We sell hand tools to garden centres and grounds crews, and we want our own one-hand pruning shears for live shrubs, roses and fruit trees.
We are a metal pressing and plastics moulding shop, and we plan to make 200,000 a year.

1. Cut live stems up to 14 mm thick in one squeeze. The cut must be clean from the root of the jaws to the tip, with no crushed bark, even if the user twists the tool with 20 N sideways at the tips.
2. When shut, fit our existing belt pouch: at most 220 mm long and 75 mm wide. Mass at most 210 g.
3. Take a squeeze of 300 N anywhere on the grips, with a 14 mm stem in the jaws, without a lasting bend. Survive a drop of 1.5 m onto paving.
4. Open without help when the hand relaxes. This must cost the hand no more than 20 N when the tool is shut.
5. Leave at least 12 mm between the grips, wherever the fingers wrap them, at full squeeze.
6. Lock shut for storage, worked by the thumb of the hand that holds the tool, with at most 20 N. No sharp edge may be exposed when locked.
7. Make 5,000 cuts between sharpenings. The owner must be able to take up wear at the joint with one ordinary metric spanner, and the setting must not drift.
8. Work outdoors from -10 to 40 °C, in rain, sap and soil. Owners are told to wipe and oil the tool after use.
9. Factory cost of 4.50 euros or less, without packaging.
10. Our presses take steel up to 4.5 mm thick. Assembly is by hand at benches with small presses, and we have no welders.

**Design reasoning**

**What the hand and the stem demand**

The worst squeeze is 300 N at the very end of the grips, about 135 mm from the pivot. A 14 mm stem seats about 33 mm out on the other side, so it takes 300 × 135 / 33 = 1,230 N, and the pivot carries the sum, about 1,500 N. In normal use I take the hand's pull at 105 mm.

**A blade that passes a hook**

One option is a blade that closes onto a flat block. It needs no side-to-side fit, but it presses live bark against the block, which the brief rules out. I choose a thin convex blade that slides past a concave hook. The hook cradles the stem and keeps it from slipping toward the tip. The price is that the two edges must be held together sideways.

**Dividing up the length**

The tool is 200 mm long: 60 mm of jaw and 140 mm of handle. The jaws open 34°. At 30° the 14 mm stem would seat about 39 mm out instead of 33 mm, and the hand's advantage would fall from 105 / 33 = 3.2 to 2.7.

**Two levers from 4 mm strip**

Die-cast aluminium handles with bolted-on steel jaws would work, but they add pieces and joints to every tool. The cost aim favours one stamped steel lever per side, with jaw, bowed shank and grip tang in one.

The bows leave an oval window for the opening spring, and they are the weakest place. There the strip is 7.7 mm wide, 27 mm below the pivot. The bending moment is 300 × 108 = 32.4 Nm and the section modulus 4 × 7.7² / 6 = 39.5 mm³, which gives 820 MPa. The tight 6 mm inside curve raises this by over a third, to 1,125 MPa. Steel at 46 to 50 HRC yields at about 1,300 MPa. Strip of 3 mm would reach 1,500 MPa and stay bent. Thicker strip would eat into the mass allowance, as the levers are most of the weight.

Each shank is joggled 1.8 mm, so that both tangs lie centred on the cutting plane. Without this the two shanks would slide past each other and could not stop against one another.

The blade half is O1 tool steel at 50 HRC, and the hook half C45 at 46 HRC. Harder jaws would stay sharp longer, but each lever gets one temper, and its bow must survive drops and overloads. Stainless steel would resist neglect better, but it costs more, and owners are told to oil the tool.

**Keeping the edges in touch**

The hook's face is ground 0.05 mm hollow, from 12 mm behind the pivot to near the tip. The blade therefore bears on the ride behind the pivot and where the edges cross. Two 58 N disc springs, nested under the nut, press them together with 116 N: 116 × 12 / (12 + 13) = 56 N at the heel and 116 × 12 / (12 + 57) = 20 N at the tip. One alone would let the tips part by up to 0.12 mm once the user twists with more than 10 N. The price is twice the drag, about 4 N at the hand. A plain tight bolt would lose this pressure as the faces wear.

The bolt's 6.9 mm shoulder pilots both 7 mm bores. Two flats key it to the hook, so it turns with the hook and the owner needs only an 8 mm spanner on the nut. The nut's nylon insert keeps the setting.

**Opening, and stopping at both ends**

A torsion spring at the pivot would crowd the stack that sets the edge pressure. A coil spring between the bows stays clear of it and of the fingers. It has 12 active coils of 1.1 mm wire, about 2.1 N/mm. Squeezed from 54 to 28 mm it gives 55 N, or 55 × 27 / 105 = 14 N at the hand. Open, it is still compressed by 11 mm and pushes with 24 N. A 49 mm spring would have only 13 N left there, or 13 N × 22 mm = 0.29 Nm, against a drag of up to 4 N × 105 mm = 0.42 Nm. Zinc bosses carry it on 8 mm spigots, which guide 16 of its 28 mm and keep it from buckling.

Closing ends when two lobes below the window butt together. Opening ends when the blade's heel meets the head of a pin riveted into the hook's neck.

**A lock under the thumb**

A loop over the handle ends would be out of the thumb's reach. Instead a flat catch swings 45° on a rivet in the blade half's lobe. Its pin is a thumb button in front and a stud behind, which enters a notch in the hook half's lobe. On release the spring pulls the notch's leaning finger against the stud and traps it. A 100 N disc spring parks the catch by friction: 0.1 × 100 N × 3 mm on two faces is 60 Nmm, or 5 N at the button, 12.8 mm out.

**Grips that cannot pull off**

The tang widens from 8 to nearly 13 mm toward its end, so a PP core moulded round it is locked on. An impact grade suits the frost. A TPE skin, 1.5 mm thick at the sides and 2 mm front and back, covers the core up to a collar. Both tangs are alike, so one core shape serves both grips. The right skin has a small bump on its inner side.

**What the processes ask of the shapes**

At 200,000 a year, hard tools pay. The levers are stamped, joggled, hardened and then ground, with 0.2 mm left on the cutting faces for grinding. The joggle bends at an 8 mm inside radius, twice the strip. The levers' small holes, 3.1 and 4.1 mm, are drilled. The catch is blanked from 1.5 mm strip. The bolt and the three pins are cold headed, the bosses die cast along the spigot, the opening spring coiled with closed ends, and the grips moulded with their parting in the cutting plane. The M5 lock nut, the washer and all three disc springs are bought.

**Putting it together**

Cores and then skins are moulded onto the finished levers. The stop pin is riveted into the hook half, and a boss is crimped on each bow. The greased halves are laid together, and the bolt goes in from behind. Two disc springs, cupped the same way, then washer and nut follow; the nut is run down and eased 10°. The pin is riveted into the catch, and the catch is riveted over its disc spring. The coil spring goes on last, with the jaws open. Hand presses do all the setting.

**Check against the brief**

1. *Stems and clean cut.* Size met: stems up to about 16 mm go in. Cutting force and finish are to be tested. Twist is not surely met: the two disc springs keep the edges together up to 116 × 12 / (12 + 57) = 20.2 N at the tip, but DIN 2093 lets springs this thin fall 7.5% short, which leaves 18.7 N. The springs must be stronger or the ride further behind the pivot, and the drag worked out afresh. Twisted cuts are to be tested too.
2. *Size and mass.* Met: 200 mm, about 66 mm when locked, and 188 g.
3. *Strength.* Squeeze met by calculation, at 1,125 MPa against about 1,300 MPa. Drop to be tested.
4. *Opening.* Hand force met by calculation with oiled faces: 14 N from the spring and about 4 N of drag, 18 N in all. With sap on the faces, the hand force is to be tested, as the drag grows. So is opening fully, as the spring's moment is smallest when open: 24 N × 22 mm = 0.53 Nm.
5. *Finger room.* Met below the parked catch, with just under 15 mm at the bump; missed at the very tops of the soft grips, as the catch's end hangs between them. The catch must become shorter, or the soft grips start lower. The butting lobes above the hand are a pinch point for a stray thumb, and still need a guard. Instructions alone settle neither point, but they must tell the owner to cut with the whole hand below the parked catch, and to put the thumb to the catch only once the tool is squeezed shut.
6. *Lock.* Thumb force is about 5 N oiled and 15 N dry, to be tested. By estimate the hook covers the sharp edge by about 1 mm at its end, also to be tested. The blade's blunt point lies only about flush with the hook's outline.
7. *Edge life and joint.* One spanner: met. Edge life and drift of the setting are to be tested.
8. *Weather.* To be tested. The ground steel has only oil on it and will rust if neglected.
9. *Cost.* Not costed. Stamped one-piece levers, shared cores and bosses, and standard bought parts serve it.
10. *Shop limits.* Met: 4 mm strip, no welding.

Thick stems remain the weak side of the layout: they sit far out in the jaws, where the hand has the least advantage.

design.py (build123d, millimetres) builds the pieces and their assembly, and ends with product, the parts list, where each made piece names the folder of its shop programs. Its other words: bodies: what moves as one, the first standing still; joins: how the copies of a body hold; joints: a tree, each at 0 in the pose drawn; after: joints that move first; holds_by: the pair that keeps a setting, or hand, or load; flexible: thin and springy; stops: copies that meet at the end of a range; springs: their two ends; order: each copy with the way it comes from, and how far; show: about six seconds of the product at work; stands: false if it is held, hung or bolted down; set: formed after fitting; yearly: how many are made in a year; spec: the ratings, loads, sizes and flows of such a product; tolerances: datums, sizes and fits that matter, by piece.

FILE: design.py
"""Bypass pruning shears: two stamped, hardened levers with overmoulded grips, a coil spring and a swing catch."""
from functools import cache
from math import asin, cos, degrees, radians, sin, sqrt, tan

from build123d import *

# Pieces are drawn lying flat: pivot at the origin, jaws toward +Y, cutting plane at Z = 0.
# Each lever is drawn with its bevelled side up and its shank toward +X. Outlines are corners: x, y, radius.

# Spring, and the two domed bosses that straddle the ends of the oval window
SPRING_Y, SPRING_D, WIRE, COILS = -27, 9.5, 1.1, 12
SPRING_FREE = 54  # 55 N shut, 24 N open
SEAT_X, BOSS_D, BOSS_H, BOSS_R = 14, 10, 4.5, 4
BOSS_SLOT = 4.1  # slips on the strip; its cheeks are then crimped tight
SPIGOT_D, SPIGOT_GRIP = 7.5, 2  # tight in the end coils
SPIGOT_L, SPIGOT_TIP, SPIGOT_BORE = 8, 5.5, 3  # the two guide 16 of the shut spring's 28 mm

# Levers
STRIP, FACE_STOCK = 4, 0.2  # the strip, and what is ground off the cutting faces
JAW = STRIP - FACE_STOCK
OPEN = 34
JOGGLE_WAY, JOGGLE_AT = -45, 15.5  # the joggle brings each shank into the cutting plane; it starts this far along this way
JOGGLE_ANGLE, JOGGLE_R = 15, 8
JOGGLE_DROP = JAW - STRIP / 2
JOGGLE_RUN = JOGGLE_DROP / tan(radians(JOGGLE_ANGLE))
JOGGLE_BROW = JOGGLE_AT + (JOGGLE_R + STRIP) * tan(radians(JOGGLE_ANGLE / 2))

# The set: the hook's face is ground hollow from the ride behind the pivot to its tip, so that the blade bears on the ride
# and where the edges cross. The pivot's two disc springs press them together there: 56 N at the heel, 20 N at the tip.
RIDE_Y, SET_TO, SET_DEPTH = -12, 55, 0.05  # deepest at the pivot, which is as much as 0.28 of set at the tip
SET_X = JOGGLE_AT * sqrt(2) + RIDE_Y  # the wheel stays short of the joggle

BOW = [(8.5, -7, 6), (27.5, -17.5, 18.5)]
WINDOW = [(12, -35, 10), (18.5, -27.5, 6), (11, -17, 16)]
TANG = [(22.5, -37, 10), (23.5, -46.5, 8), (19, -62, 25), (29, -113, 40), (28.5, -131, 5), (17.5, -131, 5), (11.5, -62, 30), (13, -45, 2)]  # widens to lock the grip on
BUTT_X, NOTCH_Y = 1, -40  # the two lobes butt together when the jaws are shut
RIVET_LOBE = [(BUTT_X, -45, 3), (BUTT_X, -35, 1.5)]
FINGER = [(3.4, NOTCH_Y, 1.5), (4.7, -49, 1.2), (-BUTT_X, -39.5, 3)]  # undercuts the catch pin by 0.4; its back is a ramp that throws a stray catch off
KEEPER_LOBE = [(9, -45, 1.5), (9, NOTCH_Y, 2), *FINGER, (-BUTT_X, -35, 1.5)]

HOOK_BACK = [(-10.5, 2, 15), (-19, 22, 36), (-10.5, 45.5, 50)]
HOLLOW = (-6.5, 40, 35)  # the hook's cutting edge
BELLY = [(3, 51, 26), (10.5, 36, 36)]  # the blade's: it crosses the hook's edge at one point from heel to tip, and the point keeps its spine
HOOK = [(-5, -16.5, 6), (-10.5, -8.5, 10), *HOOK_BACK, (3, 61.5, 3.5), (7.5, 56, 3), HOLLOW, (-5.5, 15, 11), (8.5, 9, 9)]
HEEL_Y = -4.5
HEEL = [(-1, -16.5, 3), (-1.2, -9.5, 3), (-7.8, HEEL_Y, 2), (-11.5, HEEL_Y, 1)]
BLADE = [*HEEL, (-10, 6, 15), (-2.5, 33, 80), (-5.5, 56.5, 1.2), *BELLY]
HOOK_HALF = BOW + TANG + KEEPER_LOBE + WINDOW + HOOK
BLADE_HALF = BOW + TANG + RIVET_LOBE + WINDOW + BLADE

# Bevels: the wheel's path, the angle, and the height from which the bevel rises
HOOK_BEVEL = [(5, 14), (-5.5, 17, 7), HOLLOW, (11, 60)], 60, -0.4  # runs out below the face, so that the whole shearing corner is ground
HOOK_CHAMFER = [(16.5, 77.5), *HOOK_BACK[::-1], (-13, -8)], 45, JAW - 0.8
BLADE_BEVEL = [(9.5, 9), *BELLY[::-1], (-22.5, 67.5)], 20, -FACE_STOCK  # on the back of the tool

# Pivot: M5 x 0.8 for an ISO 7040 nut on an ISO 7089 washer
THREAD, PITCH, BOLT_L = 5, 0.8, 16.5
BORE, BORE_PLAY, FLATS, FLATS_PLAY = 7, 0.1, 5.5, 0.15  # the shoulder pilots both halves, and two flats key it to the hook
FLATS_FROM, SHOULDER_L, LEAD_IN = JAW - 0.3, 2 * JAW - 0.3, 0.3  # each ends short of a face, so that the nut sets the pressure
HEAD_D, HEAD_H, HEAD_R = 12, 2.5, 1.5
THREAD_BLANK, THREAD_FROM = THREAD - 0.65 * PITCH, SHOULDER_L + 1.5 * PITCH
PIVOT_DISC, PIVOT_DISC_H = (5.2, 10, 0.25), 0.27  # bore, outside, thickness; 0.55 high when free: the nut is run down and eased 10 degrees
PIVOT_PAIR_H = PIVOT_DISC_H + PIVOT_DISC[2]  # two, nested the same way up, for 116 N
WASHER_BORE, WASHER_D, WASHER_T = 5.3, 10, 1
NUT_AF, NUT_HEX, NUT_H, NUT_CROWN, NUT_INSERT = 8, 4.7, 6.2, 7.5, 6.2  # nut and nylon insert as one solid

# Stop: a headed pin, riveted into the middle of the hook's neck; the blade's heel meets its head when the jaws are open
STOP_D, STOP_HOLE, STOP_HEAD_D, STOP_HEAD_H, STOP_R = 4, 4.1, 5.5, 2.5, 12.5
STOP_SINK = 5  # its tail is set flush in the hook's otherwise plain face, as 4 mm strip takes no tight lug
STOP_ANGLE = degrees(asin((HEEL_Y - STOP_HEAD_D / 2) / STOP_R)) - OPEN
STOP_AT = (STOP_R * cos(radians(STOP_ANGLE)), STOP_R * sin(radians(STOP_ANGLE)))

# Catch, drawn about its rivet: a flat link whose pin is a thumb button in front and a stud behind, in the hook half's notch
RIVET_X, RIVET_Y, PIN_X = 6.25, -40.5, 6.5
RIVET_HEAD_D, RIVET_HEAD_H, RIVET_HEAD_R = 5.5, 1.4, 0.9
RIVET_D, RIVET_HOLE, TAIL_D, TAIL_H, TAIL_R = 3, 3.1, 4.5, 1.2, 0.8
STUD_D, STUD_H, STUD_R, BUTTON_D, BUTTON_H = 4, 3, 0.4, 5, 3  # the rivet's shoulder is as thick as the stud
PIN_AT = (RIVET_X + PIN_X, NOTCH_Y - STUD_D / 2 - RIVET_Y)
CATCH_DISC, CATCH_DISC_H = (4.2, 8, 0.3), 0.4  # 0.55 high when free; its 100 N park the catch against 5 N at the button
CATCH_T, CATCH_HOLE, CATCH_SWING = 1.5, 4.2, 45  # the stud is clear of the finger from 22 degrees
TAIL = [(1.6, -9.1, 1.2), (-5.7, -4.4, 8), (-8.3, 3.4, 1.5)]  # meets the left collar when off, and 3 degrees past on
CATCH = [(0, 4.6, 12), (16.5, 1.7, 3.3), (16.5, -5.2, 3.3), (2.2, -4.5, 1.5), *TAIL]

# Half sections of the three riveted pins, from tail to head: radius, height, corner radius
STOP_PIN = [(0, -JAW, 0), (STOP_SINK / 2, -JAW, 0), (STOP_D / 2, (STOP_SINK - STOP_D) / 2 - JAW, 0), (STOP_D / 2, 0, 0),
            (STOP_HEAD_D / 2, 0, 0), (STOP_HEAD_D / 2, STOP_HEAD_H, STUD_R), (0, STOP_HEAD_H, 0)]
CATCH_PIN = [(0, -CATCH_T - STUD_H, 0), (STUD_D / 2, -CATCH_T - STUD_H, STUD_R), (STUD_D / 2, -CATCH_T, 0), (RIVET_D / 2, -CATCH_T, 0), (RIVET_D / 2, 0, 0),
             (BUTTON_D / 2, 0, 0), (BUTTON_D / 2, BUTTON_H, RIVET_HEAD_R), (0, BUTTON_H, 0)]
STACK_H = CATCH_DISC_H + CATCH_T
CATCH_RIVET = [(0, -STRIP - TAIL_H, 0), (TAIL_D / 2, -STRIP - TAIL_H, TAIL_R), (TAIL_D / 2, -STRIP, 0), (RIVET_D / 2, -STRIP, 0), (RIVET_D / 2, 0, 0), (STUD_D / 2, 0, 0),
               (STUD_D / 2, STACK_H, 0), (RIVET_HEAD_D / 2, STACK_H, 0), (RIVET_HEAD_D / 2, STACK_H + RIVET_HEAD_H, RIVET_HEAD_R), (0, STACK_H + RIVET_HEAD_H, 0)]

# Grips. Rows: y, inner x, outer x
GRIP = [(-28, 9.5, 24, 11), (-32.5, 9, 24.5, 11.5), (-37, 8.5, 25, 12), (-41.5, 8, 25.5, 12.5), (-46.5, 7.5, 27, 13), (-51, 7.5, 25.5, 13.5),
        (-56, 7.5, 24, 14), (-62.5, 8, 23.5, 14.5), (-70, 8.5, 24, 15), (-79, 9.5, 25.5, 15.5), (-87, 10.5, 27, 16), (-96.5, 11.5, 29, 16.5),
        (-107, 12.5, 31, 17), (-115, 13, 32, 17), (-122, 12.5, 32, 16.5), (-127, 11, 31.5, 16), (-132, 10.5, 30, 14.5),
        (-135.5, 12, 28, 12.5), (-138, 14, 26, 9.5), (-139.5, 16, 24, 6.5), (-140.5, 19, 21, 2)]
SKIN_SIDE, SKIN_FACE = 1.5, 2
CORE_END = [(-122, 14.5, 30.5, 12.5), (-127, 13.5, 30, 12), (-131, 14.5, 29, 10.5), (-133.5, 16.5, 27.5, 8), (-135, 18.5, 25.5, 5.5), (-136, 20.5, 23.5, 2.5)]
CORE = [(y, inner + SKIN_SIDE, outer - SKIN_SIDE, thick - 2 * SKIN_FACE) for y, inner, outer, thick in GRIP if y > CORE_END[0][0]] + CORE_END
SECTION = [(0, -0.5), (0.25, -0.47), (0.4, -0.38), (0.48, -0.22), (0.5, 0), (0.48, 0.22), (0.4, 0.38), (0.25, 0.47)]  # half a unit section
ABOVE_SEAM = [(4, -53), (30, -42.5), (30, -25), (4, -25)]  # the skin ends at the collar's step
BELOW_MOUTH = [(35, -30), (14.5, -37.5), (13, -42.5), (11, -49), (4, -51.5), (4, -145), (35, -145)]  # cut back to clear the catch, both collars alike
DRAFT = 2
BUMP_AT, BUMP_R, BUMP_HALF = (9.5, -67), 3, 6.5  # inside the right grip


def contour(corners, close=True):
    """Lines and tangent arcs through corners x, y, radius."""
    radii = [corner[2] for corner in (corners if close else corners[1:-1])]
    return FilletPolyline([corner[:2] for corner in corners], radius=radii, close=close)


def lever(corners):
    """One thickness of strip: the head, joggled down to the shank, lobe and tang, with its cutting face ground."""
    side = Plane.XZ.rotated((0, 0, JOGGLE_WAY)).offset(100)
    with BuildLine(side) as joggle:
        contour([(-80, JAW), (JOGGLE_BROW, JAW, JOGGLE_R + STRIP), (JOGGLE_BROW + JOGGLE_RUN, STRIP / 2, JOGGLE_R), (140, STRIP / 2)], close=False)
    with BuildPart() as outline:
        with BuildSketch():
            with BuildLine():
                contour(corners)
            make_face()
        extrude(amount=2 * STRIP)
    top = Shell.extrude(joggle.wire(), side.z_dir * -200) & outline.part
    with BuildPart() as part:
        thicken(top.faces(), -STRIP, normal_override=(0, 0, 1))
        with Locations(Rot(0, 0, JOGGLE_WAY) * Pos(JOGGLE_AT, 0)):
            Box(100, 140, STRIP, align=(Align.MAX, Align.CENTER, Align.MAX), mode=Mode.SUBTRACT)
    return part.part


def bevel(corners, angle, z):
    """What the wheel takes off: the metal lies left of the path and rises from height z."""
    rise = STRIP + 0.5
    run = rise / tan(radians(angle))
    with BuildPart() as wedge:
        with BuildLine() as path:
            contour(corners, close=False)
        way = path.wire() % 0
        with BuildSketch(Plane((*corners[0][:2], z), x_dir=Vector(0, 0, 1).cross(way), z_dir=way)):
            Polygon((-run / 4, -rise / 4), (run, rise), (-run / 4, rise), align=None)
        sweep(path=path.wire())
    return wedge.part


def flatted(d, across):
    """The pivot's section in the hook: round, with two flats."""
    with BuildSketch() as section:
        Circle(d / 2)
        Rectangle(2 * d, across, mode=Mode.INTERSECT)
    return section.sketch


@cache
def make_blade_half():
    with BuildPart() as part:
        add(lever(BLADE_HALF))
        Hole(BORE / 2)
        with Locations((RIVET_X, RIVET_Y)):
            Hole(RIVET_HOLE / 2)
        add(bevel(*BLADE_BEVEL), mode=Mode.SUBTRACT)
    return part.part


@cache
def make_hook_half():
    with BuildPart() as part:
        add(lever(HOOK_HALF))
        extrude(flatted(BORE, FLATS), amount=STRIP, mode=Mode.SUBTRACT)
        with Locations((*STOP_AT, JAW)):
            CounterSinkHole(STOP_HOLE / 2, STOP_SINK / 2, counter_sink_angle=90)
        with BuildSketch(Plane.YZ.offset(SET_X)):
            Polygon((RIDE_Y, 0), (SET_TO, 0), (0, SET_DEPTH), align=None)
        extrude(amount=-30, mode=Mode.SUBTRACT)
        add(bevel(*HOOK_BEVEL), mode=Mode.SUBTRACT)
        add(bevel(*HOOK_CHAMFER), mode=Mode.SUBTRACT)
    return part.part


def make_spring_boss():
    """The same on both bows."""
    with BuildPart() as part:
        with BuildSketch(Plane.XY.shift_origin((SEAT_X, SPRING_Y))):
            with BuildLine():
                contour([(BOSS_H, 0, 0), (BOSS_H, BOSS_D / 2 - 0.1, BOSS_R), (0, BOSS_D / 2, 0), (0, SPIGOT_D / 2, 0), (-SPIGOT_GRIP, SPIGOT_D / 2, 0),
                         (-SPIGOT_L, SPIGOT_TIP / 2, 0.8), (-SPIGOT_L, SPIGOT_BORE / 2, 0), (0, SPIGOT_BORE / 2 - 0.2, 0.5), (0, 0, 0)])
            make_face()
        revolve(axis=Axis((0, SPRING_Y, 0), (1, 0, 0)))
        with BuildSketch():
            with BuildLine():
                contour(HOOK_HALF)
            make_face()
        extrude(amount=BOSS_SLOT / 2, both=True, mode=Mode.SUBTRACT)
    return part.part


def lofted(rows):
    """A smooth body through rounded sections."""
    unit = SECTION + [(-x, -z) for x, z in SECTION]
    with BuildPart() as body:
        for y, inner, outer, thick in rows:
            points = [((inner + outer) / 2 + x * (outer - inner), y, z * thick) for x, z in unit]
            add(Face(Wire([Edge.make_spline(points, periodic=True, parameters=list(range(len(unit) + 1)))])))
        loft()
    return body.part


def drafted(corners):
    """A prism that leans in both ways from the parting plane."""
    with BuildPart() as prism:
        with BuildSketch():
            Polygon(*corners, align=None)
        extrude(amount=10, both=True, taper=DRAFT)
    return prism.part


@cache
def core_body():
    """The collar, at the grip's full size, and the slimmer body that the skin covers."""
    with BuildPart() as body:
        add(lofted(GRIP))
        add(drafted(ABOVE_SEAM), mode=Mode.INTERSECT)
        add(lofted(CORE))
        add(drafted(BELOW_MOUTH), mode=Mode.INTERSECT)
    return body.part


def grip_body(bump):
    with BuildPart() as body:
        add(lofted(GRIP))
        if bump:
            with BuildSketch():
                with Locations(BUMP_AT):
                    Ellipse(BUMP_R, BUMP_HALF)
                split(bisect_by=Plane.YZ.offset(BUMP_AT[0]))
            revolve(axis=Axis(BUMP_AT, (0, 1, 0)))
    return body.part


def make_grip_core():
    """The same on both tangs."""
    with BuildPart() as part:
        add(core_body())
        add(make_hook_half(), mode=Mode.SUBTRACT)
    return part.part


def skin(bump):
    with BuildPart() as part:
        add(grip_body(bump))
        add(drafted(ABOVE_SEAM), mode=Mode.SUBTRACT)
        add(lofted(CORE), mode=Mode.SUBTRACT)
    return part.part


def make_left_skin():
    return skin(bump=False)


def make_right_skin():
    return skin(bump=True)


def make_pivot_bolt():
    with BuildPart() as part:
        Cylinder(HEAD_D / 2, HEAD_H, align=(Align.CENTER, Align.CENTER, Align.MAX))
        fillet(part.edges().sort_by(Axis.Z)[0], HEAD_R)
        with BuildSketch():
            Circle((BORE - BORE_PLAY) / 2)
        extrude(amount=FLATS_FROM)
        extrude(flatted(BORE - BORE_PLAY, FLATS - FLATS_PLAY), amount=SHOULDER_L)
        chamfer(part.faces().sort_by(Axis.Z)[-1].edges(), LEAD_IN)
        with BuildSketch():
            Circle(THREAD_BLANK / 2)
        extrude(amount=THREAD_FROM)
        with BuildSketch(Plane.XY.offset(THREAD_FROM)):
            Circle(THREAD / 2)
        extrude(amount=BOLT_L - THREAD_FROM)
        chamfer(part.edges().sort_by(Axis.Z)[-1], 0.5)
    return part.part


def stud(corners):
    """A headed pin from its half section; the head, or the shoulder under it, stands on Z = 0, and the tail below is drawn as set."""
    with BuildPart() as part:
        with BuildSketch(Plane.XZ):
            with BuildLine():
                contour(corners)
            make_face()
        revolve(axis=Axis.Z)
    return part.part


def make_catch_rivet():
    return stud(CATCH_RIVET)


def make_catch_pin():
    return stud(CATCH_PIN)


def make_stop_pin():
    return stud(STOP_PIN)


def make_catch():
    with BuildPart() as part:
        with BuildSketch():
            with BuildLine():
                contour(CATCH)
            make_face()
            Circle(CATCH_HOLE / 2, mode=Mode.SUBTRACT)
            with Locations(PIN_AT):
                Circle(RIVET_HOLE / 2, mode=Mode.SUBTRACT)
        extrude(amount=CATCH_T)
    return part.part


def ring(bore, outside, height):
    with BuildPart() as part:
        with BuildSketch():
            Circle(outside / 2)
            Circle(bore / 2, mode=Mode.SUBTRACT)
        extrude(amount=height)
    return part.part


def make_spring():
    return ring(SPRING_D - 2 * WIRE, SPRING_D, 2 * SEAT_X)


def make_washer():
    return ring(WASHER_BORE, WASHER_D, WASHER_T)


def disc_spring(bore, outside, thick, height):
    """At its working height, with its outer edge on Z = 0."""
    with BuildPart() as part:
        with BuildSketch(Plane.XZ):
            Polygon((outside / 2, 0), (outside / 2, thick), (bore / 2, height), (bore / 2, height - thick), align=None)
        revolve(axis=Axis.Z)
    return part.part


def make_pivot_disc_spring():
    return disc_spring(*PIVOT_DISC, PIVOT_DISC_H)


def make_catch_disc_spring():
    return disc_spring(*CATCH_DISC, CATCH_DISC_H)


def make_lock_nut():
    corner = NUT_AF / 2 / cos(radians(30))
    with BuildPart() as part:
        with BuildSketch(Plane.XZ):
            with BuildLine():
                contour([(THREAD / 2, 0, 0), (NUT_AF / 2, 0, 0), (corner + 0.1, 0.5, 0), (corner + 0.1, NUT_HEX - 0.5, 0), (NUT_CROWN / 2, NUT_HEX, 0),
                         (NUT_CROWN / 2, NUT_H, 0.5), (NUT_INSERT / 2, NUT_H, 0), (NUT_INSERT / 2, NUT_H - 0.5, 0), (THREAD / 2, NUT_H - 0.5, 0)])
            make_face()
        revolve(axis=Axis.Z)
        with BuildSketch():
            RegularPolygon(corner, 6)
        extrude(amount=NUT_H, mode=Mode.INTERSECT)
    return part.part


PIVOT_Z = -GRIP[-1][0]
FRONT = Pos(0, 0, PIVOT_Z) * Rot(90, 0, 0)  # the hook's side, upright
BACK = FRONT * Rot(0, 180, 0)  # the blade's side, turned over
RIVET = FRONT * Pos(-RIVET_X, RIVET_Y, STRIP / 2)
LINK = RIVET * Pos(0, 0, CATCH_DISC_H)

if __name__ == "__main__":
    core, boss = make_grip_core(), make_spring_boss()
    assembly = Compound(children=[
        BACK * make_blade_half(),  # Blade half-1
        FRONT * make_hook_half(),  # Hook half-1
        BACK * core,  # Grip core-1
        FRONT * core,  # Grip core-2
        BACK * make_left_skin(),  # Left skin-1
        FRONT * make_right_skin(),  # Right skin-1
        FRONT * Pos(0, 0, -JAW) * make_pivot_bolt(),  # Pivot bolt-1
        FRONT * Pos(0, 0, JAW) * make_pivot_disc_spring(),  # Pivot disc spring-1
        FRONT * Pos(0, 0, JAW + PIVOT_DISC[2]) * make_pivot_disc_spring(),  # Pivot disc spring-2
        FRONT * Pos(0, 0, JAW + PIVOT_PAIR_H) * make_washer(),  # Washer-1
        FRONT * Pos(0, 0, JAW + PIVOT_PAIR_H + WASHER_T) * make_lock_nut(),  # Lock nut-1
        FRONT * Pos(*STOP_AT) * Rot(180, 0, 0) * make_stop_pin(),  # Stop pin-1
        BACK * boss,  # Spring boss-1
        FRONT * boss,  # Spring boss-2
        FRONT * Pos(-SEAT_X, SPRING_Y) * Rot(0, 90, 0) * make_spring(),  # Spring-1
        RIVET * make_catch_rivet(),  # Catch rivet-1
        LINK * Rot(180, 0, 0) * make_catch_disc_spring(),  # Catch disc spring-1
        LINK * make_catch(),  # Catch-1
        LINK * Pos(*PIN_AT, CATCH_T) * make_catch_pin(),  # Catch pin-1
    ])

TO_FRONT, TO_BACK = [0, -1, 0], [0, 1, 0]
product = {
    "name": "Bypass pruning shears",
    "yearly": 200000,
    "pieces": {
        "Blade half": {"folder": "blade_half", "material": "tool steel O1", "finish": "steel"},
        "Hook half": {"folder": "hook_half", "material": "steel C45", "finish": "steel"},
        "Grip core": {"folder": "grip_core", "material": "PP", "finish": "#ff6a08 plastic"},
        "Left skin": {"folder": "left_skin", "material": "TPE", "finish": "black rubber"},
        "Right skin": {"folder": "right_skin", "material": "TPE", "finish": "black rubber"},
        "Pivot bolt": {"folder": "pivot_bolt", "material": "bolt steel 23MnB4", "finish": "zinc steel",
                       "threads": [{"male": True, "d": THREAD, "pitch": PITCH, "from": [0, 0, THREAD_FROM], "to": [0, 0, BOLT_L]}]},
        "Spring": {"folder": "spring", "material": "spring steel", "finish": "zinc steel"},
        "Spring boss": {"folder": "spring_boss", "material": "zinc", "finish": "zinc"},
        "Catch": {"folder": "catch", "material": "steel C45", "finish": "blackened steel"},
        "Catch rivet": {"folder": "catch_rivet", "material": "cold-heading steel C10C", "finish": "zinc steel", "set": True},
        "Catch pin": {"folder": "catch_pin", "material": "cold-heading steel C10C", "finish": "blackened steel", "set": True},
        "Stop pin": {"folder": "stop_pin", "material": "cold-heading steel C10C", "finish": "steel", "set": True},
        "Lock nut": {"bought": "ISO7040 M5"},
        "Washer": {"bought": "ISO7089 M5"},
        "Pivot disc spring": {"bought": "disc spring DIN 2093 C, 10 x 5.2 x 0.25, 58 N", "material": "spring steel", "finish": "zinc steel", "grams": 0.11, "flexible": True},
        "Catch disc spring": {"bought": "disc spring DIN 2093 B, 8 x 4.2 x 0.3, 118 N", "material": "spring steel", "finish": "zinc steel", "grams": 0.09, "flexible": True},
    },

    "bodies": {
        "blade": ["Blade half-1", "Grip core-1", "Left skin-1", "Spring boss-1", "Catch rivet-1"],
        "hook": ["Hook half-1", "Grip core-2", "Right skin-1", "Spring boss-2", "Pivot bolt-1", "Pivot disc spring-1", "Pivot disc spring-2", "Washer-1", "Lock nut-1", "Stop pin-1"],
        "catch": ["Catch-1", "Catch pin-1", "Catch disc spring-1"],
    },
    "joins": [
        ["Grip core-1", "Blade half-1", "overmould"], ["Left skin-1", "Grip core-1", "overmould"],
        ["Grip core-2", "Hook half-1", "overmould"], ["Right skin-1", "Grip core-2", "overmould"],
        ["Spring boss-1", "Blade half-1", "crimp"], ["Spring boss-2", "Hook half-1", "crimp"],
        ["Catch rivet-1", "Blade half-1", "stake"], ["Catch pin-1", "Catch-1", "stake"], ["Stop pin-1", "Hook half-1", "stake"],
    ],

    "joints": [
        {"name": "release", "type": "hinge", "on": "blade", "moves": "catch", "at": list(RIVET.position), "axis": TO_BACK,
         "range": [0, CATCH_SWING], "holds_by": ["Catch disc spring-1", "Blade half-1"]},
        {"name": "open", "type": "hinge", "on": "blade", "moves": "hook", "at": [0, 0, PIVOT_Z], "axis": TO_FRONT,
         "range": [0, OPEN], "after": {"release": CATCH_SWING}},  # 0 is squeezed shut; let go, the catch holds it 1 degree open
    ],
    "stops": [
        {"joint": "open", "at": 0, "between": ["Hook half-1", "Blade half-1"]},
        {"joint": "open", "at": OPEN, "between": ["Stop pin-1", "Blade half-1"]},
        {"joint": "release", "at": 0, "between": ["Catch pin-1", "Hook half-1"]},
        {"joint": "release", "at": CATCH_SWING, "between": ["Catch-1", "Grip core-1"]},
    ],
    "springs": [{"copy": "Spring-1", "from": ["blade", [-SEAT_X, 0, PIVOT_Z + SPRING_Y]], "to": ["hook", [SEAT_X, 0, PIVOT_Z + SPRING_Y]]}],
    "order": [  # cores and skins are not slid on: each is moulded in place
        {"put": ["Blade half-1"]},
        {"put": ["Grip core-1"], "from": [0, 0, -1], "travel": 100},
        {"put": ["Left skin-1"], "from": [0, 0, -1], "travel": 100},
        {"put": ["Spring boss-1"], "from": [1, 0, 0], "travel": 10},
        {"group": "hook", "steps": [
            {"put": ["Hook half-1"]},
            {"put": ["Grip core-2"], "from": [0, 0, -1], "travel": 100},
            {"put": ["Right skin-1"], "from": [0, 0, -1], "travel": 100},
            {"put": ["Stop pin-1"], "from": TO_BACK, "travel": 15},
            {"put": ["Spring boss-2"], "from": [-1, 0, 0], "travel": 10},
        ]},
        {"put": ["@hook"], "from": TO_FRONT, "travel": 25},
        {"put": ["Pivot bolt-1"], "from": TO_BACK, "travel": 25},
        {"put": ["Pivot disc spring-1"], "from": TO_FRONT, "travel": 15},
        {"put": ["Pivot disc spring-2"], "from": TO_FRONT, "travel": 15},
        {"put": ["Washer-1"], "from": TO_FRONT, "travel": 15},
        {"put": ["Lock nut-1"], "from": TO_FRONT, "travel": 15},
        {"group": "catch", "steps": [{"put": ["Catch-1"]}, {"put": ["Catch pin-1"], "from": TO_FRONT, "travel": 15}]},
        {"put": ["Catch disc spring-1"], "from": TO_FRONT, "travel": 15},
        {"put": ["@catch"], "from": TO_FRONT, "travel": 15},
        {"put": ["Catch rivet-1"], "from": TO_FRONT, "travel": 20},
        {"put": ["Spring-1"], "from": TO_FRONT, "travel": 20},  # squeezed and slipped over the spigots with the jaws open
    ],
    "show": [
        {"move": {"release": CATCH_SWING}, "seconds": 0.7},
        {"move": {"open": OPEN}, "seconds": 1},
        {"move": {"open": 0}, "seconds": 1.2},
        {"move": {"open": OPEN}, "seconds": 1},
        {"move": {"open": 0}, "seconds": 1.2},
        {"move": {"release": 0}, "seconds": 0.7},
    ],
    "stands": False,
    "tolerances": {
        "Blade half": {"features": [{"at": [0, 0, JAW / 2], "d": BORE, "size": "H8", "ra": 0.8}]},
        "Catch rivet": {"datums": [[(STUD_D + RIVET_HEAD_D) / 4, 0, STACK_H]],  # its shoulder sets the disc spring's height
                        "features": [{"at": [(RIVET_D + STUD_D) / 4, 0, 0], "place": 0.06}]},
    },
    "spec": {"size": [65, None, 200], "grams": 188, "use": "held, outdoor", "drop_mm": 1500,
             "loads": [{"joint": "open", "newtons": 300}]},  # the hand's full squeeze
}
